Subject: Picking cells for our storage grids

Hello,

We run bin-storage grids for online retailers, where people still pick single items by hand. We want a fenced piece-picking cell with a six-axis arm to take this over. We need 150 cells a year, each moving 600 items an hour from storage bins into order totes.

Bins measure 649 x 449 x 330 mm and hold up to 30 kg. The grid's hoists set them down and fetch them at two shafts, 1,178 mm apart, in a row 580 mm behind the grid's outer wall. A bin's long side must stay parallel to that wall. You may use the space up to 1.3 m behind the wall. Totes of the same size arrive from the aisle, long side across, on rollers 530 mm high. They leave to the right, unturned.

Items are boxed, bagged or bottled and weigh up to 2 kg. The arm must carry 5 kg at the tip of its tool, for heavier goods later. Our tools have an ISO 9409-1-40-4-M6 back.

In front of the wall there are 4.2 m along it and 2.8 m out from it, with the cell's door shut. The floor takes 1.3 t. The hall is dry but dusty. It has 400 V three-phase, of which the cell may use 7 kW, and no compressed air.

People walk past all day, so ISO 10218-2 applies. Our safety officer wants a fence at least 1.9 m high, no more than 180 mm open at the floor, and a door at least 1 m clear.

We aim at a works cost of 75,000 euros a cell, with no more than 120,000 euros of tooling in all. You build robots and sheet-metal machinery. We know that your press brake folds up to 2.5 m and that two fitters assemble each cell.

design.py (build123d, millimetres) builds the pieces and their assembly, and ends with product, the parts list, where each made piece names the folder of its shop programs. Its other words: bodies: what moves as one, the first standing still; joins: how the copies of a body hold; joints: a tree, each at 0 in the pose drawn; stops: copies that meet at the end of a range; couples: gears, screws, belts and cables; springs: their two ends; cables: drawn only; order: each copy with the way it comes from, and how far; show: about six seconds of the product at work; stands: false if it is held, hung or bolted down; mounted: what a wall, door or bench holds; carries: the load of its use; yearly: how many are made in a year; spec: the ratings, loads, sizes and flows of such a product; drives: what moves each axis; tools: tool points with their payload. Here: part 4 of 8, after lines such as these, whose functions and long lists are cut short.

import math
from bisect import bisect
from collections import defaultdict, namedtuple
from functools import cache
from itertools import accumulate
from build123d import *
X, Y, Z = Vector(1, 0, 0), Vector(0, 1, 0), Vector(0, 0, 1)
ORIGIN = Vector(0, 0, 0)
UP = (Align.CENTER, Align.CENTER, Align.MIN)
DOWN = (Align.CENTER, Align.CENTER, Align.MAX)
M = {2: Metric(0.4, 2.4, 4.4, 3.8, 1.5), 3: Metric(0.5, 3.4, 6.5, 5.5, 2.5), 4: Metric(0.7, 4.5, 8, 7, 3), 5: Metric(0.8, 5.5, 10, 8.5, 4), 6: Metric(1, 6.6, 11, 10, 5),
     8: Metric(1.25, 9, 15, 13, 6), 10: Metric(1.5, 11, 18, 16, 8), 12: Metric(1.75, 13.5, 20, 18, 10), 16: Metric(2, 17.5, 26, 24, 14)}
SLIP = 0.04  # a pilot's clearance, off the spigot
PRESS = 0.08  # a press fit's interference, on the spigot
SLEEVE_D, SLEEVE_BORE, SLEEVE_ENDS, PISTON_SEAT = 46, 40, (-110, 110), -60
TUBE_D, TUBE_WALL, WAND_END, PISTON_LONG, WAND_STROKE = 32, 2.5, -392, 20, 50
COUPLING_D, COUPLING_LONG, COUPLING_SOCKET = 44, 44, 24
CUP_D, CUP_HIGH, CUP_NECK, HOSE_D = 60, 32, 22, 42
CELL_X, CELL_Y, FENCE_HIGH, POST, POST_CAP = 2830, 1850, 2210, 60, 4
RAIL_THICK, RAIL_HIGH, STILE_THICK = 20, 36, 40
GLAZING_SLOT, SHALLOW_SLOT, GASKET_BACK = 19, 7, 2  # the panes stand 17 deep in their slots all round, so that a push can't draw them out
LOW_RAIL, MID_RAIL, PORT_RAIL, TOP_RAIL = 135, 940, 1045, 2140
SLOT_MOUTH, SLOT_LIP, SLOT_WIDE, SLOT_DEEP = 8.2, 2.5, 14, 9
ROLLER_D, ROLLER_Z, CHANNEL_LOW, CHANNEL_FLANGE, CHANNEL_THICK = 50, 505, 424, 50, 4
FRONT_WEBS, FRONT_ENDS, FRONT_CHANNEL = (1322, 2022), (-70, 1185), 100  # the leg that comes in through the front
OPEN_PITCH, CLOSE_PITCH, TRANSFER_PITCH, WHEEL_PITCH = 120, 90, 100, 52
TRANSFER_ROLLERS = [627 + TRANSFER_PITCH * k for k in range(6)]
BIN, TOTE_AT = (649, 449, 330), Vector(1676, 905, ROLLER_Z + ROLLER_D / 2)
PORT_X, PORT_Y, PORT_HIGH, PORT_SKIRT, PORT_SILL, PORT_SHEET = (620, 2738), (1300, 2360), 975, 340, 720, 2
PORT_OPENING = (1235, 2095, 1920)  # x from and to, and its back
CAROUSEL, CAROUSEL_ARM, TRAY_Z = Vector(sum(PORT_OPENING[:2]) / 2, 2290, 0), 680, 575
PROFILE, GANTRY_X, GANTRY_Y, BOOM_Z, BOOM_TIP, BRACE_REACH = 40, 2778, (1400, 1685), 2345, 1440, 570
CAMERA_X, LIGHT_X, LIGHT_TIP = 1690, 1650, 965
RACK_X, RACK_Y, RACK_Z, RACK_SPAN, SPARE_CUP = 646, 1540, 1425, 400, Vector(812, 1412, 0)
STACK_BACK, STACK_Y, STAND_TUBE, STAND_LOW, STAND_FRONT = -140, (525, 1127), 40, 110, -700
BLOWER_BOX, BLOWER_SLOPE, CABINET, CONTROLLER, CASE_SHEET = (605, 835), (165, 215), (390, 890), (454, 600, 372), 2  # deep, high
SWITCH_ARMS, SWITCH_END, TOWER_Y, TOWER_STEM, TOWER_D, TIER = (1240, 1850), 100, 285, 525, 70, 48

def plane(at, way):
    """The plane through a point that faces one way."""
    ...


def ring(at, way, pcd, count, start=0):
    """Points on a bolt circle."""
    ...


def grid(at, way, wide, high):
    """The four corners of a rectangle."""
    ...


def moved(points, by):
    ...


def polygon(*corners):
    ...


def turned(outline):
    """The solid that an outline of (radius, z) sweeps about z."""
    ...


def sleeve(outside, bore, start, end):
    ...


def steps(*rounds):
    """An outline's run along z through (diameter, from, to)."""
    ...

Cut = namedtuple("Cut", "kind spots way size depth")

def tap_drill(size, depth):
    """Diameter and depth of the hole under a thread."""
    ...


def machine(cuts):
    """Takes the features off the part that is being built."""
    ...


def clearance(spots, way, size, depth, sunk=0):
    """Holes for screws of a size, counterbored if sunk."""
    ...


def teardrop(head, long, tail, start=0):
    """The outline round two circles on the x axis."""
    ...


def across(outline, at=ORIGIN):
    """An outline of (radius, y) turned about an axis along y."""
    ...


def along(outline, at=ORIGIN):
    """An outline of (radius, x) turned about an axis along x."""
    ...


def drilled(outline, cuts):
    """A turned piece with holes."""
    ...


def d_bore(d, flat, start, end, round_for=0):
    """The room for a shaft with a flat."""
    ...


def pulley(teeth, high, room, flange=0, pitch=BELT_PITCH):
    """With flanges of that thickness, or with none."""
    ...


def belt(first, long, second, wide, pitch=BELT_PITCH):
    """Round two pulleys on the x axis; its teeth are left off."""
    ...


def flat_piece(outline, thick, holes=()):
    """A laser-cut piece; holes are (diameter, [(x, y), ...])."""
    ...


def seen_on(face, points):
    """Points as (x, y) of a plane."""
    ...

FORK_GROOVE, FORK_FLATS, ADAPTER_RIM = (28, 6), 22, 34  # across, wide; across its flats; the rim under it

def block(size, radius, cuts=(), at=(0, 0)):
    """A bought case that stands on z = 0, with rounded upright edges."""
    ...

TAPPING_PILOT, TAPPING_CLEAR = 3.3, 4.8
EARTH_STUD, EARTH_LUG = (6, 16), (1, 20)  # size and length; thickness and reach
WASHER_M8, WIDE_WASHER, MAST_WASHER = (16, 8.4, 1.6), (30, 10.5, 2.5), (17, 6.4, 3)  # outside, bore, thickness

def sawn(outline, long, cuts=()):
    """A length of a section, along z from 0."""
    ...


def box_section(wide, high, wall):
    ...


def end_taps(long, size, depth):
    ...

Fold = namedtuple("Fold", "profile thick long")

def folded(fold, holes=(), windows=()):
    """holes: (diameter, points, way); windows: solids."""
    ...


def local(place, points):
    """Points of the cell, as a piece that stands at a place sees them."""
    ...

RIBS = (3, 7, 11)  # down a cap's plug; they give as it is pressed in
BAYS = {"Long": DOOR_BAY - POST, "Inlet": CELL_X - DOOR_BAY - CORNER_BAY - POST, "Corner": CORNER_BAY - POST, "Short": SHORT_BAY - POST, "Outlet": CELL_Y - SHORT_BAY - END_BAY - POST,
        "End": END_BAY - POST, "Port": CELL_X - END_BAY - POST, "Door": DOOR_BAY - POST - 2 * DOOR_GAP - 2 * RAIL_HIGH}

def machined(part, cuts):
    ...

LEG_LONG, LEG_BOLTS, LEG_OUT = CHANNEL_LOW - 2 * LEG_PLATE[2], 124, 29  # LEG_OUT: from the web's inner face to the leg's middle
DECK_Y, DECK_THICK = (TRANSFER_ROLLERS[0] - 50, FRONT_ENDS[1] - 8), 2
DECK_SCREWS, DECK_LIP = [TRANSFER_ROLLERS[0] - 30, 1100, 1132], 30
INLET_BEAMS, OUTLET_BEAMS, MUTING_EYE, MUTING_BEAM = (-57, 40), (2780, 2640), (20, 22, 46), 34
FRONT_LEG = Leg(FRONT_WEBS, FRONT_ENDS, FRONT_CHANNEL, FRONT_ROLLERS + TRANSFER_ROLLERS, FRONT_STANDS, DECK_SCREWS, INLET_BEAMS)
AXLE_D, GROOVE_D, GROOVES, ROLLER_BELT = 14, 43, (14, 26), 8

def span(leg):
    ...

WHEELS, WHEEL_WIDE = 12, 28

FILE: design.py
def roller_belt(pitch):
    with BuildPart() as part:
        extrude(teardrop(GROOVE_D / 2 + 2, pitch, GROOVE_D / 2 + 2), amount=ROLLER_BELT / 2, both=True)
        extrude(teardrop(GROOVE_D / 2 + 0.02, pitch, GROOVE_D / 2 + 0.02), amount=ROLLER_BELT / 2, both=True, mode=Mode.SUBTRACT)
    return part.part


DECK_AT = Plane((sum(FRONT_WEBS) / 2, sum(DECK_Y) / 2, CHANNEL_LOW + FRONT_CHANNEL))
DECK_BOLTS = [Vector(x, y, CHANNEL_LOW + FRONT_CHANNEL) for x in (FRONT_WEBS[0] - LEG_OUT, FRONT_WEBS[1] + LEG_OUT) for y in DECK_SCREWS]


# Its far edge is turned up, and stops a tote that overruns
DECK_HALF = (DECK_Y[1] - DECK_Y[0]) / 2
DECK = Fold([(-DECK_HALF - 7, 0), (DECK_HALF - 3, 0), (DECK_HALF - 3, DECK_LIP)], DECK_THICK, span(FRONT_LEG) + 2 * LEG_OUT + 24)


def make_transfer_deck():
    with BuildPart() as windows:
        with BuildSketch(), GridLocations(WHEEL_PITCH, TRANSFER_PITCH, WHEELS, len(TRANSFER_ROLLERS)):
            RectangleRounded(WHEEL_WIDE + 6, 42, 4)
        extrude(amount=2 * DECK_THICK, both=True)
    return folded(DECK, [(M[4].clear, local(DECK_AT, DECK_BOLTS), Z)], [windows.part])


EYE_BOLTS, EYE, EYE_LUG = DECK_BOLTS[1:3], (20, 44, 32), 6
EYE_AT = Plane(sum(EYE_BOLTS, Vector()) / 2 + Z * DECK_THICK)
ZONE_CARD, CARD_TAPS = (170, 40, 24), Cut("pocket", [X * side * TRANSFER_PITCH / 2 for side in (-1, 1)], -Z, 8, 14)
CARDS = [Plane((FRONT_WEBS[1], y + TRANSFER_PITCH / 2, 2 * CHANNEL_LOW + FRONT_CHANNEL - ROLLER_Z), x_dir=Y, z_dir=-X) for y in TRANSFER_ROLLERS[:4:2]]


def make_photo_eye():
    wide, _, high = EYE
    return block(EYE, 3, [*clearance(local(EYE_AT, moved(EYE_BOLTS, Z * (DECK_THICK + high))), Z, 4, high, sunk=high - EYE_LUG), Cut("pocket", [Vector(wide / 2, 0, 20)], X, 12, 2)])


def muting_post(window):
    """Stands on a channel's flange, and is aimed along its x before its screw is tightened."""
    return block(MUTING_EYE, 3, [*clearance([Z * MUTING_EYE[2]], Z, 4, MUTING_EYE[2], sunk=MUTING_EYE[2] - EYE_LUG), Cut("pocket", [Vector(MUTING_EYE[0] / 2, 0, MUTING_BEAM)], X, window, 1.5)])


def make_muting_sensor():
    return muting_post(10)


def make_muting_reflector():
    return muting_post(15)


def make_zone_card():
    return block(ZONE_CARD, 4, [CARD_TAPS])


BIN_NOTCH, BIN_NOTCH_GAP = (36, 32, 10), 380


def make_bin():
    """A ribbed storage bin, with two gripper notches in each long rim."""
    long, wide, high = BIN
    with BuildPart() as tote:
        with BuildSketch():
            RectangleRounded(long - 24, wide - 24, 14)
        extrude(amount=high)
        with BuildSketch():
            with GridLocations(76, wide - 30, 8, 2):
                Rectangle(30, 20)
            with GridLocations(long - 30, 76, 2, 5):
                Rectangle(20, 30)
        extrude(amount=high - 16)
        with BuildSketch(Plane.XY.offset(high - 16)):
            RectangleRounded(long, wide, 20)
        extrude(amount=16)
        with BuildSketch(Plane.XY.offset(4)):
            RectangleRounded(long - 30, wide - 30, 11)
            with GridLocations(76, wide - 36, 8, 2):
                Rectangle(24, 20)
            with GridLocations(long - 36, 76, 2, 5):
                Rectangle(20, 24)
        extrude(amount=high, mode=Mode.SUBTRACT)
        with Locations((0, 0, high)), GridLocations(BIN_NOTCH_GAP, wide - BIN_NOTCH[1], 2, 2):
            Box(*BIN_NOTCH, align=DOWN, mode=Mode.SUBTRACT)
    return tote.part


# ---------------------------------------------------------------- port and carousel
PORT_MID = Vector(sum(PORT_X) / 2, sum(PORT_Y) / 2, 0)
PORT_HALF, PORT_DEEP, PORT_FLANGE = (PORT_X[1] - PORT_X[0]) / 2, PORT_Y[1] - PORT_Y[0], 52
PORT_UNDER = PORT_HIGH - PORT_SHEET
PORT_SIDE = Fold([(PORT_FLANGE, PORT_UNDER), (0, PORT_UNDER), (0, 0), (PORT_FLANGE, 0)], PORT_SHEET, PORT_DEEP - 12)
PORT_SIDES = [Plane(PORT_MID + X * side * (PORT_HALF - PORT_SHEET), x_dir=Y * side, z_dir=Z) for side in (-1, 1)]
SIDE_TOP_HOLES = [Vector(x, RACK_X - PORT_X[0] - PORT_SHEET, PORT_UNDER) for x in (-420, -170, 170, 420)]
SIDE_END_HOLES = [Vector(end * (PORT_DEEP / 2 - 28), 0, z) for end in (-1, 1) for z in (PORT_SKIRT + 60, PORT_HIGH - 60)]
SIDE_ANCHORS = [Vector(x, 26, PORT_SHEET) for x in (-430, 430)]
PORT_FRONT = Fold([(-PORT_HALF, 45), (-PORT_HALF, 0), (PORT_HALF, 0), (PORT_HALF, 45)], PORT_SHEET, PORT_UNDER - PORT_SKIRT)
PORT_FRONT_AT = Plane((PORT_MID.X, PORT_Y[0], (PORT_UNDER + PORT_SKIRT) / 2), x_dir=Z, z_dir=Y)
FRONT_SCREWS = [Vector(x, PORT_Y[0] + 28, p.Z) for x in PORT_X for p in SIDE_END_HOLES[:2]]
PORT_DOOR, PORT_DOOR_AT = (350, 300), Plane((820, PORT_Y[0], 790), x_dir=X, z_dir=-Y)
PORT_DOOR_SCREWS = grid(PORT_DOOR_AT.origin, -Y, PORT_DOOR[0] - 24, PORT_DOOR[1] - 24)
FRONT_SLOTS, FRONT_SLOT = [(Vector(855, PORT_Y[0], 520), 120, 90), (Vector(2425, PORT_Y[0], 690), 260, 0)], 10  # middle, length, angle from upright; their width
# Under the opening a dark apron closes the front, with a ledge on its top edge
APRON_LOW, APRON_LAP, LEDGE_LONG = 480, 24, 740
APRON = (PORT_OPENING[1] - PORT_OPENING[0] + 2 * APRON_LAP, PORT_SILL - APRON_LOW + APRON_LAP)
APRON_AT = Plane((CAROUSEL.X, PORT_Y[0] + PORT_SHEET, PORT_SILL - APRON[1] / 2), x_dir=X, z_dir=Y)
APRON_SCREWS = grid(APRON_AT.origin - Y * PORT_SHEET, -Y, APRON[0] - APRON_LAP, APRON[1] - APRON_LAP)
PORT_LEDGE = Fold([(-PORT_SHEET, -50), (-PORT_SHEET, PORT_SHEET + 3), (60, PORT_SHEET + 3)][::-1], PORT_SHEET, LEDGE_LONG)
PORT_LEDGE_AT = Plane((CAROUSEL.X, PORT_Y[0] + PORT_SHEET, PORT_SILL))
LEDGE_SCREWS = [PORT_LEDGE_AT.origin + Vector(side * (LEDGE_LONG / 2 - 40), 0, -30) for side in (-1, 1)]
PORT_TOP = Fold([(PORT_DEEP / 2, -50), (PORT_DEEP / 2, 0), (-PORT_DEEP / 2, 0)], PORT_SHEET, 2 * PORT_HALF)
PORT_TOP_AT = Plane(PORT_MID + Z * PORT_HIGH)
TOP_SCREWS = [side.from_local_coords(p) + Z * PORT_SHEET for side in PORT_SIDES for p in SIDE_TOP_HOLES]
SCALLOP, SCALLOPS_Y = (60, 140, 25), (1420, 1740)  # two lobes in each side of the opening, which hold the bezel's screws
BEZEL_SCREWS = [*[Vector(x, y, PORT_HIGH) for x in (PORT_OPENING[0] + 12, PORT_OPENING[1] - 12) for y in SCALLOPS_Y], *[Vector(CAROUSEL.X + side * 180, PORT_OPENING[2] + 15, PORT_HIGH) for side in (-1, 1)]]
PORT_LID, PORT_LID_AT, PORT_LID_SCREWS = (220, 70), Vector(CAROUSEL.X, PORT_Y[1] - 45, PORT_HIGH), [X * side * 95 for side in (-1, 1)]  # over a hand hole above the centre pulleys
# Two straps tie the gantry to the port, and two bearers carry the top beside its opening
STRAP_HOLES, STRAP_THICK, CLINCH_NUT = 80, 4, (8.7, 11, 4)  # the nut is M6: shank, body, high
TIE_SCREWS = [Vector(GANTRY_X - STRAP_HOLES, sum(GANTRY_Y) / 2 + side * 90, PORT_HIGH) for side in (-1, 1)]
BEARER_TUBE, BEARER_LONG, BEARER_X = (20, 40, 2), PORT_DEEP - 12, (PORT_OPENING[0] - 60, PORT_OPENING[1] + 60)
BIN_AT = CAROUSEL - Y * CAROUSEL_ARM + Z * TRAY_Z
# A clear skirt closes the fence down to the port's top. It is clamped in two shoes, and stands in the slots of the rail and both posts
SHOE, SHOE_FLOOR, SHOE_SCREWS = (60, 60, 24), 3, [Y * side * 20 for side in (-1, 1)]
SHOES_AT = [Vector(x, CELL_Y, PORT_HIGH) for x in (1090, 2200)]
SHOE_TAP = Cut("pocket", [Vector(0, -RAIL_THICK / 2, 15)], -Y, 5, (RAIL_THICK - SLOT_MOUTH) / 2)
SHOE_HOLES = [at + p for at in SHOES_AT for p in SHOE_SCREWS]
FENCE_SKIRT = (BAYS["Port"] + 2 * (GLAZING_SLOT - GASKET_BACK), PORT_RAIL - RAIL_HIGH / 2 + SHALLOW_SLOT - 0.5 - PORT_HIGH - SHOE_FLOOR, 8)
# Outside the fence, the port's side has a kick plate, and two screws for the storage grid's wall; its x runs back from the side's middle, its y up
OUTER_SIDE = Plane((PORT_X[1] - PORT_SHEET, PORT_MID.Y, 0), x_dir=Y, z_dir=X)
KICK_PLATE, KICK_AT, GRID_SCREWS = (PORT_SIDE.long, 132), Vector(0, 72), [Vector(220, z) for z in (370, 790)]
KICK_SCREWS = [X * side * (KICK_PLATE[0] / 2 - 25) for side in (-1, 1)]
# An angle fills the gap between that side and the fence's corner post
PORT_FILLER = Fold([(0, CELL_X - POST / 2 - PORT_X[1]), (0, 0), (70, 0)], PORT_SHEET, 830)
FILLER_AT = Plane((OUTER_SIDE.origin.X, CELL_Y, PORT_UNDER - 2 - PORT_FILLER.long / 2), x_dir=-Z, z_dir=X)
FILLER_SCREWS = [Vector(k * 370, 55) for k in (-1, 0, 1)]


def make_port_side():
    outer = [*map(OUTER_SIDE.from_local_coords, GRID_SCREWS + moved(KICK_SCREWS, KICK_AT)), *map(FILLER_AT.from_local_coords, FILLER_SCREWS)]
    return folded(PORT_SIDE, [(TAPPING_PILOT, SIDE_TOP_HOLES, Z), (TAPPING_PILOT, SIDE_END_HOLES + local(PORT_SIDES[1], outer), Y), (M[8].clear, SIDE_ANCHORS, Z),
                              (CLINCH_NUT[0], local(PORT_SIDES[1], moved(TIE_SCREWS, -Z * PORT_SHEET)), Z)])


def make_port_bearer():
    return sawn(box_section(*BEARER_TUBE), BEARER_LONG)


def make_port_front():
    at = PORT_FRONT_AT
    with BuildPart() as windows:
        with Locations(at.to_local_coords(Vector(CAROUSEL.X, PORT_Y[0], APRON_LOW))):
            Box(PORT_HIGH, PORT_OPENING[1] - PORT_OPENING[0], 10, align=(Align.MIN, Align.CENTER, Align.CENTER))
        with Locations(at.to_local_coords(PORT_DOOR_AT.origin)):
            Box(PORT_DOOR[1] - 50, PORT_DOOR[0] - 50, 10)
        with BuildSketch():
            for middle, long, turn in FRONT_SLOTS:
                with Locations(at.to_local_coords(middle)):
                    SlotOverall(long, FRONT_SLOT, rotation=turn)
        extrude(amount=5, both=True)
    return folded(PORT_FRONT, [(TAPPING_CLEAR, local(at, FRONT_SCREWS), Y), (TAPPING_PILOT, local(at, PORT_DOOR_SCREWS), Z), (TAPPING_CLEAR, local(at, APRON_SCREWS), Z)], [windows.part])


def make_port_apron():
    return flat_piece(RectangleRounded(*APRON, 4), PORT_SHEET, [(TAPPING_PILOT, seen_on(APRON_AT, APRON_SCREWS + LEDGE_SCREWS))])


def make_port_door():
    return flat_piece(RectangleRounded(*PORT_DOOR, 8), PORT_SHEET, [(TAPPING_CLEAR, seen_on(PORT_DOOR_AT, PORT_DOOR_SCREWS))])


def make_port_ledge():
    return folded(PORT_LEDGE, [(TAPPING_CLEAR, local(PORT_LEDGE_AT, LEDGE_SCREWS), Y)])


def make_port_top():
    left, right, back = PORT_OPENING
    at = PORT_TOP_AT
    with BuildPart() as windows:
        with BuildSketch():
            with Locations(*seen_on(at, [(CAROUSEL.X, back)])):
                RectangleRounded(right - left, PORT_DEEP, 50, align=(Align.CENTER, Align.MAX))
            with Locations(*seen_on(at, [(x, y) for x in (left, right) for y in SCALLOPS_Y])):
                RectangleRounded(*SCALLOP, mode=Mode.SUBTRACT)
            with Locations(*seen_on(at, [PORT_LID_AT])):
                SlotOverall(PORT_LID[0] - 60, PORT_LID[1] - 20)
        extrude(amount=5, both=True)
    return folded(PORT_TOP, [(TAPPING_CLEAR, local(at, TOP_SCREWS + BEZEL_SCREWS), Z), (TAPPING_PILOT, local(at, SHOE_HOLES + moved(PORT_LID_SCREWS, PORT_LID_AT)), Z),
                             (M[8].clear, local(at, TIE_SCREWS + [foot + p for foot in RACK_FEET for p in (*RACK_BOLTS, RACK_DOWEL)]), Z)], [windows.part])


def make_port_lid():
    return flat_piece(RectangleRounded(*PORT_LID, 6), PORT_SHEET, [(TAPPING_CLEAR, PORT_LID_SCREWS)])


def make_kick_plate():
    return flat_piece(RectangleRounded(*KICK_PLATE, 4), PORT_SHEET, [(TAPPING_CLEAR, KICK_SCREWS)])


def make_port_filler():
    return folded(PORT_FILLER, [(TAPPING_CLEAR, FILLER_SCREWS, Z)])


def make_fence_skirt():
    with BuildPart() as skirt:
        Box(*FENCE_SKIRT)
    return skirt.part


def make_skirt_shoe():
    long, wide, high = SHOE
    with BuildPart() as shoe:
        add(block((long, wide, SHOE_FLOOR), 6, [Cut("pocket", SHOE_SCREWS, -Z, TAPPING_CLEAR, SHOE_FLOOR)]))
        add(block((long, RAIL_THICK, high), 2, [SHOE_TAP]))
        with Locations((0, (FENCE_SKIRT[2] - SLOT_MOUTH) / 2, SHOE_FLOOR)):
            Box(long, SLOT_MOUTH, high, align=UP, mode=Mode.SUBTRACT)
    return shoe.part


def make_port_bezel():
    """Closes the gap round the bin, under the top; its window ends inside the fence. About the bin's middle."""
    left, right, back = PORT_OPENING
    at, front, x, y = Plane(BIN_AT), PORT_Y[0] + 10, BIN[0] / 2 + 20, CELL_Y - RAIL_THICK / 2 - BIN_AT.Y
    outer = seen_on(at, [(right + 36, front), (right + 36, back + 30), (left - 36, back + 30), (left - 36, front)])
    return flat_piece(polygon(*outer, (-x, outer[0][1]), (-x, y), (x, y), (x, outer[0][1])), PORT_SHEET, [(TAPPING_PILOT, seen_on(at, BEZEL_SCREWS))])


# Each tray turns on a slewing ring, and a toothed belt from the table's fixed centre column keeps it square to the storage grid as the arms go round.
# With three full bins it has 72 kg m2, and an index of 2.4 s asks 145 N m of the table's 180.
# The carousel's rear half lies inside that grid, whose walls guard it and are left out
SPIDER_D, SPIDER_THICK, SPIDER_BOLTS, ARM_TUBE, ARM_ENDS = 340, 15, 110, (60, 40, 3), (75, CAROUSEL_ARM + 70)
TRAY = Fold([(-BIN[1] / 2 - 8, 28), (-BIN[1] / 2 - 8, -3), (BIN[1] / 2 + 8, -3), (BIN[1] / 2 + 8, 28)], 3, BIN[0])
TRAY_BOSS, ARM_PAD, TRAY_TAKE_UP = (200, 440, 6), (140, 140, 6), 6
TRAY_PITCH, TRAY_TEETH, TRAY_BELT, CENTRE_PULLEY = 8, 40, 20, 28  # HTD 8M; the belts' width, and that of each pulley on the column
SLEWING_RING, RING_BOLTS, RING_SCREWS, HUB_LUG = (130, 88, 50, 20), 80, 68, 12  # outside, race, bore, height; the outer ring's square of holes, the inner ring's circle
PULLEYS_Z = TRAY_Z - TRAY.thick - TRAY_BOSS[2] - 3 * CENTRE_PULLEY - 2
PAD_Z = PULLEYS_Z - SLEWING_RING[3] - 1 - ARM_PAD[2]
SPIDER_Z = PAD_Z - ARM_TUBE[1] - SPIDER_THICK
TABLE_TAPS, TABLE_FOOT = Cut("pocket", ring(Z * SPIDER_Z, Z, SPIDER_BOLTS, 6), Z, 10, 22), (360, 16)
COLUMN, COLUMN_TOP = (40, 24, 2), PULLEYS_Z + 3 * CENTRE_PULLEY  # across, its end, the flat on that
COLUMN_TAP, TABLE_ENCODER = Cut("pocket", [Z * (COLUMN_TOP - 0.5)], Z, 10, 32), Vector(0, -165, SPIDER_Z - 92)
OUTER_RING_TAPS, INNER_RING_TAPS = Cut("pocket", grid(ORIGIN, Z, RING_BOLTS, RING_BOLTS), -Z, 6, 14), Cut("pocket", ring(Z * (SLEWING_RING[3] + 1), Z, RING_SCREWS, 4), Z, 6, 16)
TRAY_PULLEY_HIGH = 3 * CENTRE_PULLEY + 2
TRAY_PULLEY_TAPS = Cut("pocket", ring(Z * TRAY_PULLEY_HIGH, Z, RING_SCREWS, 4, 45), Z, 5, 14)


def make_arm_pad():
    """Its slots run along x, the way of the arm, for tensioning the belt."""
    with BuildPart() as pad:
        with BuildSketch():
            RectangleRounded(*ARM_PAD[:2], 16)
            with Locations(*OUTER_RING_TAPS.spots):
                SlotCenterToCenter(TRAY_TAKE_UP, M[6].clear, mode=Mode.SUBTRACT)
        extrude(amount=ARM_PAD[2])
    return pad.part


def make_slewing_outer():
    outside, race, _, high = SLEWING_RING
    return drilled(steps((outside, 0, high), (race + 0.4, high, high / 2 + 2.1), (race + 6.4, high / 2 + 2.1, high / 2 - 2), (race + 0.4, high / 2 - 2, 0)), [OUTER_RING_TAPS])


def make_slewing_inner():
    _, race, bore, high = SLEWING_RING
    return drilled(steps((race, 1, high / 2 - 2), (race + 6, high / 2 - 2, high / 2 + 2), (race, high / 2 + 2, high + 1), (bore, high + 1, 1)), [INNER_RING_TAPS])


def make_tray_pulley():
    """Toothed over its whole length, so that it serves at each of the three belts' heights; its spigot centres it in the slewing ring."""
    with BuildPart() as hub:
        add(pulley(TRAY_TEETH, TRAY_PULLEY_HIGH, turned([(0, 0), *steps((40, 0, TRAY_PULLEY_HIGH)), (0, TRAY_PULLEY_HIGH)]), pitch=TRAY_PITCH))
        add(sleeve(SLEWING_RING[2] - SLIP, 40, -4, 0))
        machine([*clearance(ring(Z * TRAY_PULLEY_HIGH, Z, RING_SCREWS, 4), Z, 6, TRAY_PULLEY_HIGH, sunk=TRAY_PULLEY_HIGH - HUB_LUG), TRAY_PULLEY_TAPS])
    return hub.part


def make_centre_pulley():
    return pulley(TRAY_TEETH, CENTRE_PULLEY, d_bore(*COLUMN[1:], 0, CENTRE_PULLEY), 1.5, TRAY_PITCH)


def make_tray_belt():
    return belt(TRAY_TEETH, CAROUSEL_ARM, TRAY_TEETH, TRAY_BELT, TRAY_PITCH)


def make_tray_boss():
    return flat_piece(RectangleRounded(*TRAY_BOSS[:2], 40), TRAY_BOSS[2], [(M[5].clear, seen_on(Plane.XY, TRAY_PULLEY_TAPS.spots))])


def make_spider():
    return flat_piece(Circle(SPIDER_D / 2), SPIDER_THICK, [(M[10].clear, ring(ORIGIN, Z, SPIDER_BOLTS, 6)), (60.4, [ORIGIN])])


def make_carousel_arm():
    return sawn(box_section(*ARM_TUBE), ARM_ENDS[1] - ARM_ENDS[0])


def make_bin_tray():
    return folded(TRAY, [(90, [Vector(x, 0, 0) for x in (-190, 0, 190)], Z)])


def make_tray_stop():
    """Keeps the bin from sliding off the tray's end as the carousel starts and stops."""
    with BuildSketch() as outline:
        with Locations((0, TRAY.profile[1][1])):
            Trapezoid(220, TRAY.profile[0][1] + TRAY.thick, 60, align=(Align.CENTER, Align.MIN))
    return flat_piece(outline.sketch, TRAY.thick)


def make_table_case():
    """The index table's stand, with its gearmotor, the housing of its encoder and dwell switch, and its fixed centre column."""
    top = SPIDER_Z - 24
    with BuildPart() as case:
        add(turned([(0, 0), *steps((TABLE_FOOT[0], 0, TABLE_FOOT[1]), (170, TABLE_FOOT[1], top - 130), (250, top - 130, top), (150.2, top, top - 14.9), (170.2, top - 14.9, top - 30.1)), (0, top - 30.1)]))
        add(along([(0, 100), *steps((90, 100, 150), (130, 150, 330)), (0, 330)], Z * (top - 68)))
        with Locations(plane(TABLE_ENCODER, Y)):
            Cylinder(29, 50, align=UP)
        add([turned([(0, top - 31), *steps((COLUMN[0], top - 31, PULLEYS_Z)), (0, PULLEYS_Z)]), d_bore(COLUMN[1] - SLIP, COLUMN[2], PULLEYS_Z, COLUMN_TOP - 0.5)])
        machine([*clearance(ring(Z * TABLE_FOOT[1], Z, TABLE_FOOT[0] - 50, 4, 45), Z, 12, TABLE_FOOT[1]), COLUMN_TAP])
    return case.part


def make_table_flange():
    top = SPIDER_Z - 24
    return drilled(steps((170, top - 30, top - 15), (150, top - 15, SPIDER_Z), (60, SPIDER_Z, SPIDER_Z + 6), (COLUMN[0] + 4, SPIDER_Z + 6, top - 30)), [TABLE_TAPS])


# ---------------------------------------------------------------- camera gantry and cup rack
PROFILE_CORE, GANTRY_FOOT, GANTRY_SUNK = tap_drill(8, 0)[0], 20, 10
UPRIGHT_LONG, BOOM_LONG = BOOM_Z - PROFILE / 2 - GANTRY_FOOT, GANTRY_X + PROFILE / 2 - BOOM_TIP
RUNG_LONG, GANTRY_MID = GANTRY_Y[1] - GANTRY_Y[0] - PROFILE, sum(GANTRY_Y) / 2
BRACE_LONG = BRACE_REACH * math.sqrt(2)
RACK_RAIL_Y = (PORT_Y[0] + 10, CELL_Y - 30)
# The rack stands on two posts. A screw from below draws each post, through the rail, onto a steel foot, which reaches out under the forks: x from and to, width, thickness
RACK_FOOT, RACK_SUNK, RACK_POSTS = (-24, 114, 70, 15), 9, [Y * side * RACK_SPAN / 2 for side in (-1, 1)]
RACK_FEET, RACK_POST_LONG, RACK_PLATE = moved(RACK_POSTS, Vector(RACK_X, RACK_Y, PORT_HIGH)), RACK_Z - PORT_HIGH - RACK_FOOT[3] - PROFILE, 5
# Each foot is bolted and dowelled to a cross bearer under the port's top. The magnet's 100 N move a fork 0.3 sideways
RACK_BOLTS, RACK_BOLT_SUNK, RACK_DOWEL, CROSS_TUBE, CROSS_START = [X * 46, X * 98], 6, X * 72, (30, 30, 3), 32
CROSS_LONG = BEARER_X[0] - BEARER_TUBE[0] / 2 - RACK_X - CROSS_START
RACK_FOOT_CUTS = [*clearance([ORIGIN], -Z, 8, RACK_FOOT[3], sunk=RACK_SUNK), *clearance(moved(RACK_BOLTS, Z * RACK_FOOT[3]), Z, 6, RACK_FOOT[3], sunk=RACK_BOLT_SUNK), Cut("seat", [RACK_DOWEL], -Z, 6, RACK_FOOT[3] + 1)]
CROSS_CUTS = [*clearance([Vector(CROSS_TUBE[1] / 2, 0, p.X - CROSS_START) for p in RACK_BOLTS], X, 6, CROSS_TUBE[1]),
              Cut("seat", [Vector(CROSS_TUBE[1] / 2, 0, RACK_DOWEL.X - CROSS_START)], X, 6, CROSS_TUBE[2] + 3)]
UPRIGHT_RUNGS, BOOM_RUNGS, KEY_HOLE = (PORT_HIGH + STRAP_THICK + PROFILE // 2, 1640), (GANTRY_X, 1970, BOOM_TIP + PROFILE / 2), 7


def key_holes(way, places):
    """Across a profile, for the key that tightens each connector in its slot"""
    return Cut("drill", [way * PROFILE / 2 + Z * z for z in places], way, KEY_HOLE, PROFILE + 1)


RUNG_CUTS, RACK_POST_CUTS = [end_taps(long, 8, 24) for long in (RUNG_LONG, RACK_POST_LONG)]
UPRIGHT_CUTS = [*end_taps(UPRIGHT_LONG, 8, 24), key_holes(Y, [z - GANTRY_FOOT for z in UPRIGHT_RUNGS])]
BOOM_CUTS = [key_holes(X, [x - BOOM_TIP for x in BOOM_RUNGS]), key_holes(Y, [GANTRY_X - BOOM_TIP])]
RACK_RAIL_CUTS = clearance([Vector(PROFILE / 2, 0, foot.Y - RACK_RAIL_Y[0]) for foot in RACK_FEET], X, 8, PROFILE)


@cache
def profile_section():
    """Four T-slots, a screw port, and a hollow in each corner."""
    with BuildSketch() as outline:
        RectangleRounded(PROFILE, PROFILE, 3)
        Circle(PROFILE_CORE / 2, mode=Mode.SUBTRACT)
        with PolarLocations(PROFILE / 2, 4):
            Rectangle(SLOT_DEEP, SLOT_MOUTH, align=(Align.MAX, Align.CENTER), mode=Mode.SUBTRACT)
        with PolarLocations(PROFILE / 2 - SLOT_LIP, 4):
            Rectangle(SLOT_DEEP - SLOT_LIP, SLOT_WIDE, align=(Align.MAX, Align.CENTER), mode=Mode.SUBTRACT)
        with GridLocations(27, 27, 2, 2):
            RectangleRounded(8, 8, 1.5, mode=Mode.SUBTRACT)
    return outline.sketch


def make_gantry_upright():
    return sawn(profile_section(), UPRIGHT_LONG, UPRIGHT_CUTS)


def make_gantry_boom():
    return sawn(profile_section(), BOOM_LONG, BOOM_CUTS)


def make_gantry_rung():
    return sawn(profile_section(), RUNG_LONG, RUNG_CUTS)


def make_gantry_brace():
    with BuildPart() as brace:
        extrude(Plane.XY.offset(-PROFILE) * profile_section(), amount=BRACE_LONG + 2 * PROFILE)
        split(bisect_by=Plane(ORIGIN, z_dir=(1, 0, 1)))
        split(bisect_by=Plane(Z * BRACE_LONG, z_dir=(1, 0, -1)))
    return brace.part


def make_brace_strap():
    return flat_piece(SlotCenterToCenter(STRAP_HOLES, 32), STRAP_THICK, [(M[6].clear, [(side * STRAP_HOLES / 2, 0) for side in (-1, 1)])])


GANTRY_ANCHORS = [Vector(x, y, GANTRY_FOOT) for x in (5, 75) for y in (-195, 195)]
GANTRY_FOOT_SCREWS = [Vector(0, y - GANTRY_MID, 0) for y in GANTRY_Y]
GANTRY_FOOT_CUTS = clearance(GANTRY_FOOT_SCREWS, -Z, 8, GANTRY_FOOT, sunk=GANTRY_SUNK) + clearance(moved(GANTRY_ANCHORS, -Z * GANTRY_FOOT), -Z, 12, GANTRY_FOOT)


def make_gantry_foot(cuts=GANTRY_FOOT_CUTS):
    return machined(flat_piece(Pos(40, 0) * RectangleRounded(120, 430, 8), GANTRY_FOOT), cuts)


CAMERA_AT, CAMERA_PLATE, CAMERA = Vector(CAMERA_X, GANTRY_MID, BOOM_Z + PROFILE / 2), 4, (284, 216, 72)
CAMERA_PLATE_SCREWS = grid(CAMERA_AT - X * 15, Z, 380, GANTRY_Y[1] - GANTRY_Y[0])
CAMERA_TAPS = Cut("pocket", grid(ORIGIN, Z, 250, 180), -Z, 6, 12)


def make_camera_plate():
    with BuildSketch() as outline:
        with Locations((10, 0)):
            RectangleRounded(490, GANTRY_Y[1] - GANTRY_Y[0] + 24, 6)
        RectangleRounded(210, 120, 12, mode=Mode.SUBTRACT)
        with Locations((205, 0)):  # a hand hold
            SlotOverall(110, 30, rotation=90, mode=Mode.SUBTRACT)
    return flat_piece(outline.sketch, CAMERA_PLATE, [(M[6].clear, CAMERA_TAPS.spots + seen_on(Plane(CAMERA_AT), CAMERA_PLATE_SCREWS))])


def make_camera():
    """Projector and two lenses look down through the plate."""
    long, wide, high = CAMERA
    with BuildPart() as camera:
        with BuildSketch(Plane.YZ):
            Polygon((-wide / 2, 0), (wide / 2, 0), (wide / 2, 18), (45, high), (-45, high), (-wide / 2, 18), align=None)
        extrude(amount=long / 2, both=True)
        with Locations((0, -wide / 2, 22)):
            Box(long - 90, 110, high, align=UP, mode=Mode.SUBTRACT)
        with Locations((-long / 2, 0, 34), (long / 2, 0, 34)):
            Box(70, 120, high, align=UP, mode=Mode.SUBTRACT)
        with Locations(Plane((0, 55 - wide / 2, 42), x_dir=X, z_dir=-Y)), GridLocations(94, 0, 2, 1), GridLocations(32, 0, 2, 1):
            Cylinder(8, 14, align=UP)
        machine([CAMERA_TAPS, Cut("pocket", [X * x for x in (-70, 0, 70)], -Z, 44, 6)])
        with Locations((0, 22 - wide / 2, 24)), GridLocations(long - 44, 0, 2, 1):  # the sunk screws of its housing
            Cylinder(7, high, align=UP, mode=Mode.SUBTRACT)
            Cylinder(4.5, 5, align=UP)
    return camera.part


LIGHT_AT, LIGHT_PLATE, LIGHT = Vector(LIGHT_X, GANTRY_Y[0], BOOM_Z - PROFILE / 2), 4, (76, 350, 24)
LIGHT_REACH = GANTRY_Y[0] - LIGHT_TIP
LIGHT_PLATE_SCREWS = [LIGHT_AT + X * x for x in (0, 240)]
LIGHT_TAPS = Cut("pocket", [Y * side * 130 for side in (-1, 1)], -Z, 5, 10)
LIGHT_MIDDLE = -LIGHT_REACH + LIGHT[1] / 2

def make_light_bracket():
    """An arm and its stay, cut from one plate."""
    with BuildSketch() as outline:
        Polygon((-45, 20), (-45, -LIGHT_REACH), (65, -LIGHT_REACH), (290, -15), (290, 20), align=None)
        Polygon((45, -60), (45, 24 - LIGHT_REACH), (56, 24 - LIGHT_REACH), (244, -60), align=None, mode=Mode.SUBTRACT)
    return flat_piece(outline.sketch, LIGHT_PLATE, [(M[6].clear, seen_on(Plane(LIGHT_AT), LIGHT_PLATE_SCREWS)), (M[5].clear, moved(LIGHT_TAPS.spots, Y * LIGHT_MIDDLE))])


def make_light_bar():
    return block(LIGHT, 6, [LIGHT_TAPS])


SPOT_LAMP, SPOT_STUD, SPOTS_AT = (44, 44), 8, [Vector(BOOM_TIP + x, GANTRY_Y[0], LIGHT_AT.Z) for x in (25, 100)]  # across, high


def make_spot_lamp():
    """Hangs by its stud under the boom's tip."""
    d, high = SPOT_LAMP
    return turned([(0, SPOT_STUD), *steps((6, SPOT_STUD, 0), (20, 0, -8)), *steps((d, -18, -high), (d - 6, -high, 3 - high)), (0, 3 - high)])


def make_rack_rail():
    return sawn(profile_section(), RACK_RAIL_Y[1] - RACK_RAIL_Y[0], RACK_RAIL_CUTS)


def make_rack_foot(cuts=RACK_FOOT_CUTS):
    start, end, wide, thick = RACK_FOOT
    return machined(flat_piece(Pos((start + end) / 2, 0) * RectangleRounded(end - start, wide, 20), thick), cuts)


def make_cross_bearer():
    return sawn(box_section(*CROSS_TUBE), CROSS_LONG, CROSS_CUTS)


def make_rack_post():
    return sawn(profile_section(), RACK_POST_LONG, RACK_POST_CUTS)


FORKS = [Vector(SPARE_CUP.X - RACK_X, SPARE_CUP.Y - RACK_Y + 90 * k) for k in range(3)]
NEST, NEST_SCREWS = (64, 80, 6), [Vector(-32, side * 28) for side in (-1, 1)]
NEST_TAPS = Cut("tap", [fork + p + Z * RACK_PLATE for fork in FORKS for p in NEST_SCREWS], Z, 5, RACK_PLATE + 2)


def make_cup_rack(cuts=(NEST_TAPS,)):
    """Forks in which the arm parks its cups by the flats of their adapters; about the middle between the posts."""
    x = FORKS[0].X
    with BuildSketch() as outline:
        Polygon((-25, -235), (125, -235), (x + 26, -175), (x + 26, 110), (110, 230), (-25, 230), align=None)
        with Locations(*moved(FORKS, X * 12)):
            SlotCenterToCenter(40, FORK_FLATS + 0.6, mode=Mode.SUBTRACT)
        with Locations(*moved(FORKS, X * 33)):  # lead-ins
            Rectangle(30, 30, rotation=45, mode=Mode.SUBTRACT)
    return machined(flat_piece(outline.sketch, RACK_PLATE, [(M[8].clear, RACK_POSTS), (12, [(70, v) for v in range(-150, 151, 75)])]), cuts)


def make_cup_nest():
    """Lies over a fork, and centres the collar of a parked adapter."""
    with BuildSketch() as outline:
        with Locations((-12, 0)):
            RectangleRounded(*NEST[:2], 8)
        with Locations((NEST[0] / 2, 0)):
            SlotCenterToCenter(NEST[0], COUPLING_D + 1, mode=Mode.SUBTRACT)
    return flat_piece(outline.sketch, NEST[2], [(M[5].clear, NEST_SCREWS)])


# ---------------------------------------------------------------- cabinet stack
STACK_WIDE, STACK_MID, STAND_WALL = STACK_Y[1] - STACK_Y[0], sum(STACK_Y) / 2, 4
STAND_TOP = STAND_LOW + STAND_TUBE
STAND_PLAY = 5  # on each side of the blower box, between the stays
STAND_Y = (STACK_Y[0] + STAND_TUBE / 2 - STAND_PLAY, STACK_Y[1] - STAND_TUBE / 2 + STAND_PLAY)
STAND_X = STACK_BACK + STAND_TUBE / 2
CABINET_LOW = STAND_TOP + BLOWER_BOX[1]
CONTROLLER_LOW = CABINET_LOW + CABINET[1]
SKID_LONG, MAST_LONG, STAY_LONG, STAY_ANGLE = STACK_BACK + STAND_TUBE - STAND_FRONT, CONTROLLER_LOW + 80 - STAND_TOP, 790, 48
CASTORS_X, CASTOR_PAD, CASTOR_STEM = (STAND_FRONT + 45, STAND_X), (70, 15), 12  # the rear castors stand under the masts, so that the stack stands at 11 degrees
MAST_SCREWS = (STAND_TOP + 700, CABINET_LOW + 120, CABINET_LOW + 700, CONTROLLER_LOW + 50)
CASTOR_PAD_CUTS = [Cut("tap", [ORIGIN], -Z, CASTOR_STEM, CASTOR_PAD[1] + 4)]


def one_wall(spots, way, size, play=1.5, head=None):
    """Holes for screws that clamp a tube's far wall only; their heads pass the near one. The spots lie on the tube's axis."""
    near = moved(spots, way * STAND_TUBE / 2)
    return [Cut("drill", near, way, size + play, STAND_TUBE + 1), Cut("drill", near, way, (head or M[size].head) + 2, STAND_WALL + 1)]


MAST_CUTS = one_wall([Z * (z - STAND_TOP) for z in MAST_SCREWS], X, 6, play=4, head=MAST_WASHER[0])  # wide holes and washers take up the scatter of the weldments
MAST_TIES = (1500, CONTROLLER_LOW)  # both clear of the cabinet's slots
SWITCH_ARM_LONG = STACK_Y[0] - STAND_PLAY - SWITCH_END
SWITCH_ARM_CUTS = [*one_wall([Z * (TOWER_Y - SWITCH_END)], -Y, 8), *one_wall([Z * 310], X, 6)]


def stand_tube(long, cuts=()):
    return sawn(box_section(STAND_TUBE, STAND_TUBE, STAND_WALL), long, cuts)


def make_stand_skid():
    return stand_tube(SKID_LONG)


def make_stand_mast():
    return stand_tube(MAST_LONG, MAST_CUTS)


def make_stand_tie():
    return stand_tube(STAND_Y[1] - STAND_Y[0] - STAND_TUBE)


def make_stand_stay():
    return stand_tube(STAY_LONG)


def make_switch_arm():
    return stand_tube(SWITCH_ARM_LONG, SWITCH_ARM_CUTS)


def make_castor_pad(cuts=CASTOR_PAD_CUTS):
    return machined(flat_piece(RectangleRounded(CASTOR_PAD[0], CASTOR_PAD[0], 12), CASTOR_PAD[1]), cuts)


def make_tube_cap():
    inside = STAND_TUBE - 2 * STAND_WALL
    with BuildPart() as cap:
        add(block((STAND_TUBE, STAND_TUBE, 3), 1.5 * STAND_WALL))
        add(Pos(0, 0, -14) * block((inside - 2, inside - 2, 14), 2))
        add([Pos(0, 0, -z - 2) * block((inside + PRESS, inside + PRESS, 2), 3) for z in RIBS])
    return cap.part


CASTOR_HIGH = STAND_LOW - CASTOR_PAD[1]


def make_castor():
    """A levelling castor, with its pad let down; its wheel and swivel are drawn as one with it."""
    with BuildPart() as castor:
        add(turned([(0, 0), *steps((56, 0, 12), (16, 12, 40)), (0, 40)]))
        with BuildSketch(Plane.XY.offset(40)):
            RectangleRounded(84, 84, 20)
        extrude(amount=CASTOR_HIGH - 40, taper=10)
        with Locations((0, 0, CASTOR_HIGH)):
            Cylinder(CASTOR_STEM / 2, CASTOR_PAD[1] - 1, align=UP)
    return castor.part


# The cases' own x runs along the cell's y, their y toward the cell's -x; they stand on z = 0 with their backs at y = 0
def case_at(z):
    return Plane((STACK_BACK, STACK_MID, z), x_dir=Y, z_dir=Z)


CASE_LIP, CASE_LONG = 30, STACK_WIDE - 2 * CASE_SHEET
BLOWER_DEEP, BLOWER_HIGH = BLOWER_BOX[0] - CASE_SHEET, BLOWER_BOX[1]
HOOD_START = BLOWER_BOX[0] - BLOWER_SLOPE[0]
BLOWER_CASE = Fold([(HOOD_START - 10, BLOWER_HIGH), (0, BLOWER_HIGH), (0, 0), (BLOWER_DEEP, 0), (BLOWER_DEEP, CASE_LIP + 10)], CASE_SHEET, CASE_LONG)
BLOWER_HOOD = Fold([(BLOWER_BOX[0], 5), (BLOWER_BOX[0], BLOWER_HIGH - BLOWER_SLOPE[1]), (HOOD_START, BLOWER_HIGH + CASE_SHEET), (CABINET[0] + 6, BLOWER_HIGH + CASE_SHEET)], CASE_SHEET, CASE_LONG - 2)
HOOD_SCREWS = [[Vector(x, BLOWER_BOX[0], 24) for x in (-240, 240)], [Vector(x, HOOD_START - 26, BLOWER_HIGH + CASE_SHEET) for x in (-240, 240)]]
CABINET_CASE = Fold([(CABINET[0] - CASE_SHEET, CABINET[1] - CASE_LIP), (CABINET[0] - CASE_SHEET, CABINET[1]), (0, CABINET[1]), (0, 0), (CABINET[0] - CASE_SHEET, 0), (CABINET[0] - CASE_SHEET, CASE_LIP)], CASE_SHEET, CASE_LONG)
CABINET_DOOR_SCREWS = grid((0, CABINET[0] - CASE_SHEET, CABINET[1] / 2), Y, 480, CABINET[1] - 38)
BLOWER_AT, BLOWER_INLET = Vector(0, 330, CASE_SHEET), Vector(-140, 190, CASE_SHEET)
BLOWER_TAPS = Cut("pocket", grid(ORIGIN, Z, 180, 140), -Z, 8, 16)
BLOWER_OUTLET, RELEASE_VALVE = Vector(20, BLOWER_BOX[0], 330), BLOWER_INLET + Vector(115, -20, 330)  # the end of the valve's solenoid
CABLE_WAY, SMALL_WAY, LARGE_WAY = Vector(130, 0, 60), 24, 80  # in the back of each case
# The cabinet's entry plate seals and grips each cable in a hole of its own: diameter, and angle on the plate's circle. The fan's lead has the middle
Entry = namedtuple("Entry", "d turn")
ENTRIES, ENTRY_CIRCLE, FAN_LEAD = {"link": Entry(8, 36), "trunk": Entry(12, 108), "feed": Entry(10, 144), "rollers": Entry(10, 180), "network": Entry(7, 216), "safety": Entry(10, 252),
                                   "valve": Entry(5, 288), "blower": Entry(9, 324), "table": Entry(9, 0), "encoder": Entry(6, 72)}, 56, 4
# On the cabinet's back wall: place, and width, height and depth
Unit = namedtuple("Unit", "at size")
SUPPLY_UNIT, COMPUTER_UNIT = Unit(Vector(160, CASE_SHEET, 330), (130, 130, 130)), Unit(Vector(0, CASE_SHEET, 660), (420, 260, 180))
ROLLER_UNIT, INVERTERS = Unit(Vector(32, CASE_SHEET, 330), (90, 130, 130)), [Unit(Vector(x, CASE_SHEET, 330), (110, 200, 170)) for x in (-85, -210)]


def mast_holes(low, high):
    return [Vector(y - STACK_MID, 0, z - low) for y in STAND_Y for z in MAST_SCREWS if low < z < high]


def make_clinch_nut():
    return turned(steps((CLINCH_NUT[0], -0.9, 0), (CLINCH_NUT[1], 0, CLINCH_NUT[2]), (6, CLINCH_NUT[2], -0.9)))


# The two filter fans draw at mid height behind the stack. The cabinet's warm air leaves by slots under its top,
# the blower box's by slots in the front of its floor, away from both
FAN_AT, FAN, FAN_HOLE, FAN_DEEP, VENT_SLOT, VENT_PITCH, VENT_COUNT = Vector(-150, 0, 120), (150, 150, 6), 125, 60, (10, 60), 16, 28
BLOWER_FAN_AT = Vector(FAN_AT.X, 0, BLOWER_HIGH - FAN_AT.Z)
CABINET_VENTS, BLOWER_VENTS = plane((0, 0, CABINET[1] - VENT_SLOT[1]), Y), plane((0, 465, 0), Z)
# Earth studs: in each case's back, in the hood and the door, and on the stand's plate
CASE_EARTH, HOOD_EARTH, DOOR_EARTH, SWITCH_EARTH = Vector(215, CASE_SHEET, 170), Vector(230, BLOWER_DEEP, 170), Vector(215, CABINET[0] - CASE_SHEET, 170), Vector(-122, 270)
HOSE_WAY, CUFF_Z = HOSE_D + 14, 120


def air_ways(fan, vents):
    with BuildPart() as ways:
        with BuildSketch(vents), GridLocations(VENT_PITCH, 0, VENT_COUNT, 1):
            Rectangle(*VENT_SLOT)
        with BuildSketch(plane(fan, Y)):
            Rectangle(FAN_HOLE, FAN_HOLE)
        extrude(amount=2 * CASE_SHEET, both=True)
    return ways.part


def make_filter_fan():
    with BuildPart() as fan:
        add(snap_in(FAN, (FAN_HOLE, FAN_HOLE), FAN_DEEP))
        with BuildSketch(Plane.XY.offset(FAN[2])):
            Circle(FAN_HOLE / 2 - 5)
            Circle(20, mode=Mode.SUBTRACT)
            with GridLocations(0, 12, 1, 9):
                Rectangle(FAN_HOLE, 2, mode=Mode.SUBTRACT)
        extrude(amount=-FAN[2] - FAN_DEEP, mode=Mode.SUBTRACT)
    return fan.part


def make_blower_case():
    return folded(BLOWER_CASE, [(CLINCH_NUT[0], mast_holes(STAND_TOP, CABINET_LOW), Y), (M[8].clear, moved(BLOWER_TAPS.spots, BLOWER_AT), Z), (HOSE_WAY, [BLOWER_INLET], Z), (SMALL_WAY, [CABLE_WAY], Y),
                                (TAPPING_PILOT, moved(HOOD_SCREWS[0], -Y * CASE_SHEET), Y), (TAPPING_PILOT, moved(HOOD_SCREWS[1], -Z * CASE_SHEET), Z), (EARTH_STUD[0], [CASE_EARTH], Y)], [air_ways(BLOWER_FAN_AT, BLOWER_VENTS)])


def make_blower_hood():
    return folded(BLOWER_HOOD, [(TAPPING_CLEAR, HOOD_SCREWS[0], Y), (TAPPING_CLEAR, HOOD_SCREWS[1], Z), (150, [BLOWER_OUTLET], Y), (EARTH_STUD[0], [HOOD_EARTH], Y)])


WALL_OUTLINE = [(0, 0), (BLOWER_BOX[0], 0), (BLOWER_BOX[0], BLOWER_HIGH - BLOWER_SLOPE[1]), (HOOD_START, BLOWER_HIGH), (0, BLOWER_HIGH)]
WALL_SCREWS = [Vector(p) for p in ((385, 800), (270, 760), (475, 560), (475, 105), (220, 85))]
LINER, LINER_INSET, LINER_LOW = 10, 20, CASE_LIP + 20  # the screws hold a sound-deadening board inside each wall, which slides in over the case's lip


def make_blower_wall():
    return flat_piece(polygon(*WALL_OUTLINE), CASE_SHEET, [(TAPPING_CLEAR, WALL_SCREWS)])


def make_wall_liner():
    with BuildSketch() as outline:
        Polygon(*WALL_OUTLINE, align=None)
        offset(amount=-LINER_INSET)
        Rectangle(BLOWER_BOX[0], LINER_LOW, align=(Align.MIN, Align.MIN), mode=Mode.SUBTRACT)
    return flat_piece(outline.sketch, LINER, [(TAPPING_PILOT, WALL_SCREWS)])


def unit_taps(unit):
    return Cut("pocket", grid(ORIGIN, Z, unit.size[0] - 30, unit.size[1] - 30), -Z, 5, 10)


def unit_screws(unit):
    return [plane(unit.at, Y).from_local_coords(p) for p in unit_taps(unit).spots]


def cabinet_unit(unit):
    """A bought case with cooling slots in its front."""
    wide, high, deep = unit.size
    with BuildPart() as case:
        add(block(unit.size, 4, [unit_taps(unit)]))
        with Locations((0, 0, deep)), GridLocations(12, 0, wide // 16, 1):
            Box(5, high / 2, 6, mode=Mode.SUBTRACT)
    return case.part


def make_cabinet_case():
    return folded(CABINET_CASE, [(CLINCH_NUT[0], mast_holes(CABINET_LOW, CONTROLLER_LOW), Y), (TAPPING_PILOT, CABINET_DOOR_SCREWS, Y), (LARGE_WAY, [CABLE_WAY], Y),
                                 (M[5].clear, [p for unit in (SUPPLY_UNIT, ROLLER_UNIT, COMPUTER_UNIT, *INVERTERS) for p in moved(unit_screws(unit), -Y * CASE_SHEET)], Y), (EARTH_STUD[0], [CASE_EARTH], Y)], [air_ways(FAN_AT, CABINET_VENTS)])


def entry_spot(entry):
    return ring(ORIGIN, Z, ENTRY_CIRCLE, 1, entry.turn)[0]


def make_entry_plate():
    """Its flange lies on z = 0, and its lip catches behind the cabinet's back."""
    hole, lip = LARGE_WAY, -CASE_SHEET - 2
    return drilled([(0, 6), *steps((hole + 8, 6, 0), (hole, 0, -CASE_SHEET)), (hole / 2 + 0.6, -CASE_SHEET), (hole / 2 - 0.4, lip), (0, lip)],
                   [Cut("pocket", [spot + Z * 6], Z, d, 6 - lip) for d, spot in [(FAN_LEAD, ORIGIN), *[(entry.d, entry_spot(entry)) for entry in ENTRIES.values()]]])


def make_cabinet_wall():
    return flat_piece(polygon((0, 0), (CABINET[0], 0), CABINET, (0, CABINET[1])), CASE_SHEET)


def make_cabinet_door():
    with BuildSketch() as outline:
        RectangleRounded(CASE_LONG - 4, CABINET[1] - 10, 4)
    return flat_piece(outline.sketch, CASE_SHEET, [(TAPPING_CLEAR, [(p.X, p.Z - CABINET[1] / 2) for p in CABINET_DOOR_SCREWS]), (EARTH_STUD[0], [(-DOOR_EARTH.X, DOOR_EARTH.Z - CABINET[1] / 2)])])


def make_blower():
    """A side-channel blower with its filter, its silencer, and the solenoid valve that vents the hose to let go of an item. Its inlet is drawn with the hose's cuff on it."""
    inlet, axis = BLOWER_INLET - BLOWER_AT, Z * 190
    with BuildPart() as blower:
        add(block((220, 180, 20), 10))
        with Locations((0, 0, 20)):
            Box(120, 120, 90, align=UP)
        add(along([(0, -110), *steps((330, -110, -20), (180, -20, 220)), (0, 220)], axis))
        add(Pos(inlet) * turned([(0, 170), *steps((TUBE_D, 170, CUFF_Z), (SLEEVE_D, CUFF_Z, 165), (130, 165, 380)), (0, 380)]))
        with Locations(plane(RELEASE_VALVE - BLOWER_AT, -X)):
            Cylinder(20, 64, align=UP)
        add(across([(0, 60), *steps((110, 60, 262), (140, 262, 272), (96, 272, 240)), (0, 240)], BLOWER_OUTLET - BLOWER_AT - Y * (BLOWER_OUTLET.Y - BLOWER_AT.Y)))
        machine([BLOWER_TAPS])
    return blower.part


CONTROLLER_TAPS = Cut("pocket", mast_holes(CONTROLLER_LOW, CONTROLLER_LOW + 100), -Y, 6, 14)
# A tray along the controller's side takes the pendant's lead; its x runs from back to front, its y outward
LEAD_TRAY, LEAD_TRAY_AT = Fold([(0, 75), (0, 0), (65, 0), (65, 40)], CASE_SHEET, 400), Vector(-CONTROLLER[1] / 2, CONTROLLER[0] / 2, 40)
LEAD_TRAY_SCREWS = [Vector(side * 170, CASE_SHEET, 62) for side in (-1, 1)]
LEAD_TRAY_TAPS = Cut("pocket", [LEAD_TRAY_AT + Vector(0, p.X, p.Z) for p in LEAD_TRAY_SCREWS], -X, 5, 12)


def make_lead_tray():
    return folded(LEAD_TRAY, [(M[5].clear, LEAD_TRAY_SCREWS, Y)])


def make_controller():
    """The arm's controller: fan grilles on top, a locked door in front; in the side the pendant's bay, its socket in a strip, and a hatch."""
    deep, wide, high = CONTROLLER
    with BuildPart() as case:
        add(block((wide, deep, high), 6, at=(0, deep / 2)))
        for x in (-100, 100):
            with BuildSketch(Plane((x, 245, high))):
                for radius in (66, 44, 22):
                    Circle(radius)
                    Circle(radius - 14, mode=Mode.SUBTRACT)
                Rectangle(140, 6, mode=Mode.SUBTRACT)
                Rectangle(6, 140, mode=Mode.SUBTRACT)
            extrude(amount=-6, mode=Mode.SUBTRACT)
        with Locations((-wide / 2, 195, 210)):
            Box(50, 195, 180, mode=Mode.SUBTRACT)
        with Locations((-wide / 2, 332, 230)):
            Box(4, 62, 210, mode=Mode.SUBTRACT)
        with Locations((-wide / 2, 332, 187)):
            Box(24, 46, 26, mode=Mode.SUBTRACT)
        with Locations((-wide / 2, deep - 50, 230)):
            Box(4, 60, 210, mode=Mode.SUBTRACT)
        with Locations(plane((260, deep, high / 2), Y)):
            Cylinder(12, 5, align=UP)
        with Locations((0, deep, high / 2)):
            Box(440, 8, 200, mode=Mode.SUBTRACT)
        with Locations((0, 0, high - 22)), GridLocations(150, 0, 4, 1):
            Box(50, 6, 8, mode=Mode.SUBTRACT)
        with Locations((0, deep / 2, high)), GridLocations(380, deep - 140, 2, 2):  # the screws of its lid
            Cone(5, 3, 2.5, align=UP)
        machine([CONTROLLER_TAPS, LEAD_TRAY_TAPS, Cut("pocket", [Vector(0, 70, high)], Z, 40, 4)])
    return case.part


SWITCH_PLATE, SWITCH_BOX, SUPPLY_BOX, TERMINAL_BOX = 3, (230, 310, 190), (210, 270, 200), (270, 650, 52)
SWITCH_PLATE_AT = Plane((STACK_BACK, SWITCH_END + 140, sum(SWITCH_ARMS) / 2), x_dir=-Y, z_dir=-X)
SWITCH_BOX_AT, SUPPLY_BOX_AT = Vector(10, 135), Vector(-10, -175)
BOX_TAPS = Cut("pocket", [Vector(side * 80, side * 90) for side in (-1, 1)], -Z, 6, 12)
TERMINAL_TAPS = Cut("pocket", [Vector(100, side * (SWITCH_ARMS[1] - SWITCH_ARMS[0]) / 2) for side in (-1, 1)], -Z, 6, 14)


def make_switch_plate():
    return flat_piece(RectangleRounded(280, SWITCH_ARMS[1] - SWITCH_ARMS[0] + 20, 4), SWITCH_PLATE, [(M[6].clear, moved(BOX_TAPS.spots, SWITCH_BOX_AT) + moved(BOX_TAPS.spots, SUPPLY_BOX_AT)), (EARTH_STUD[0], [SWITCH_EARTH])])


def make_switch_box():
    with BuildPart() as case:
        add(block(SWITCH_BOX, 8, [BOX_TAPS]))
        with BuildSketch(Plane.XY.offset(SWITCH_BOX[2] - 24)):
            Rectangle(300, 400)
            RectangleRounded(SWITCH_BOX[0] - 3, SWITCH_BOX[1] - 3, 7, mode=Mode.SUBTRACT)
        extrude(amount=2, mode=Mode.SUBTRACT)
    return case.part


def make_switch_dial():
    return block((84, 84, 8), 14)


def make_switch_handle():
    with BuildPart() as handle:
        Cylinder(26, 12, align=UP)
        add(block((20, 96, 38), 8))
    return handle.part
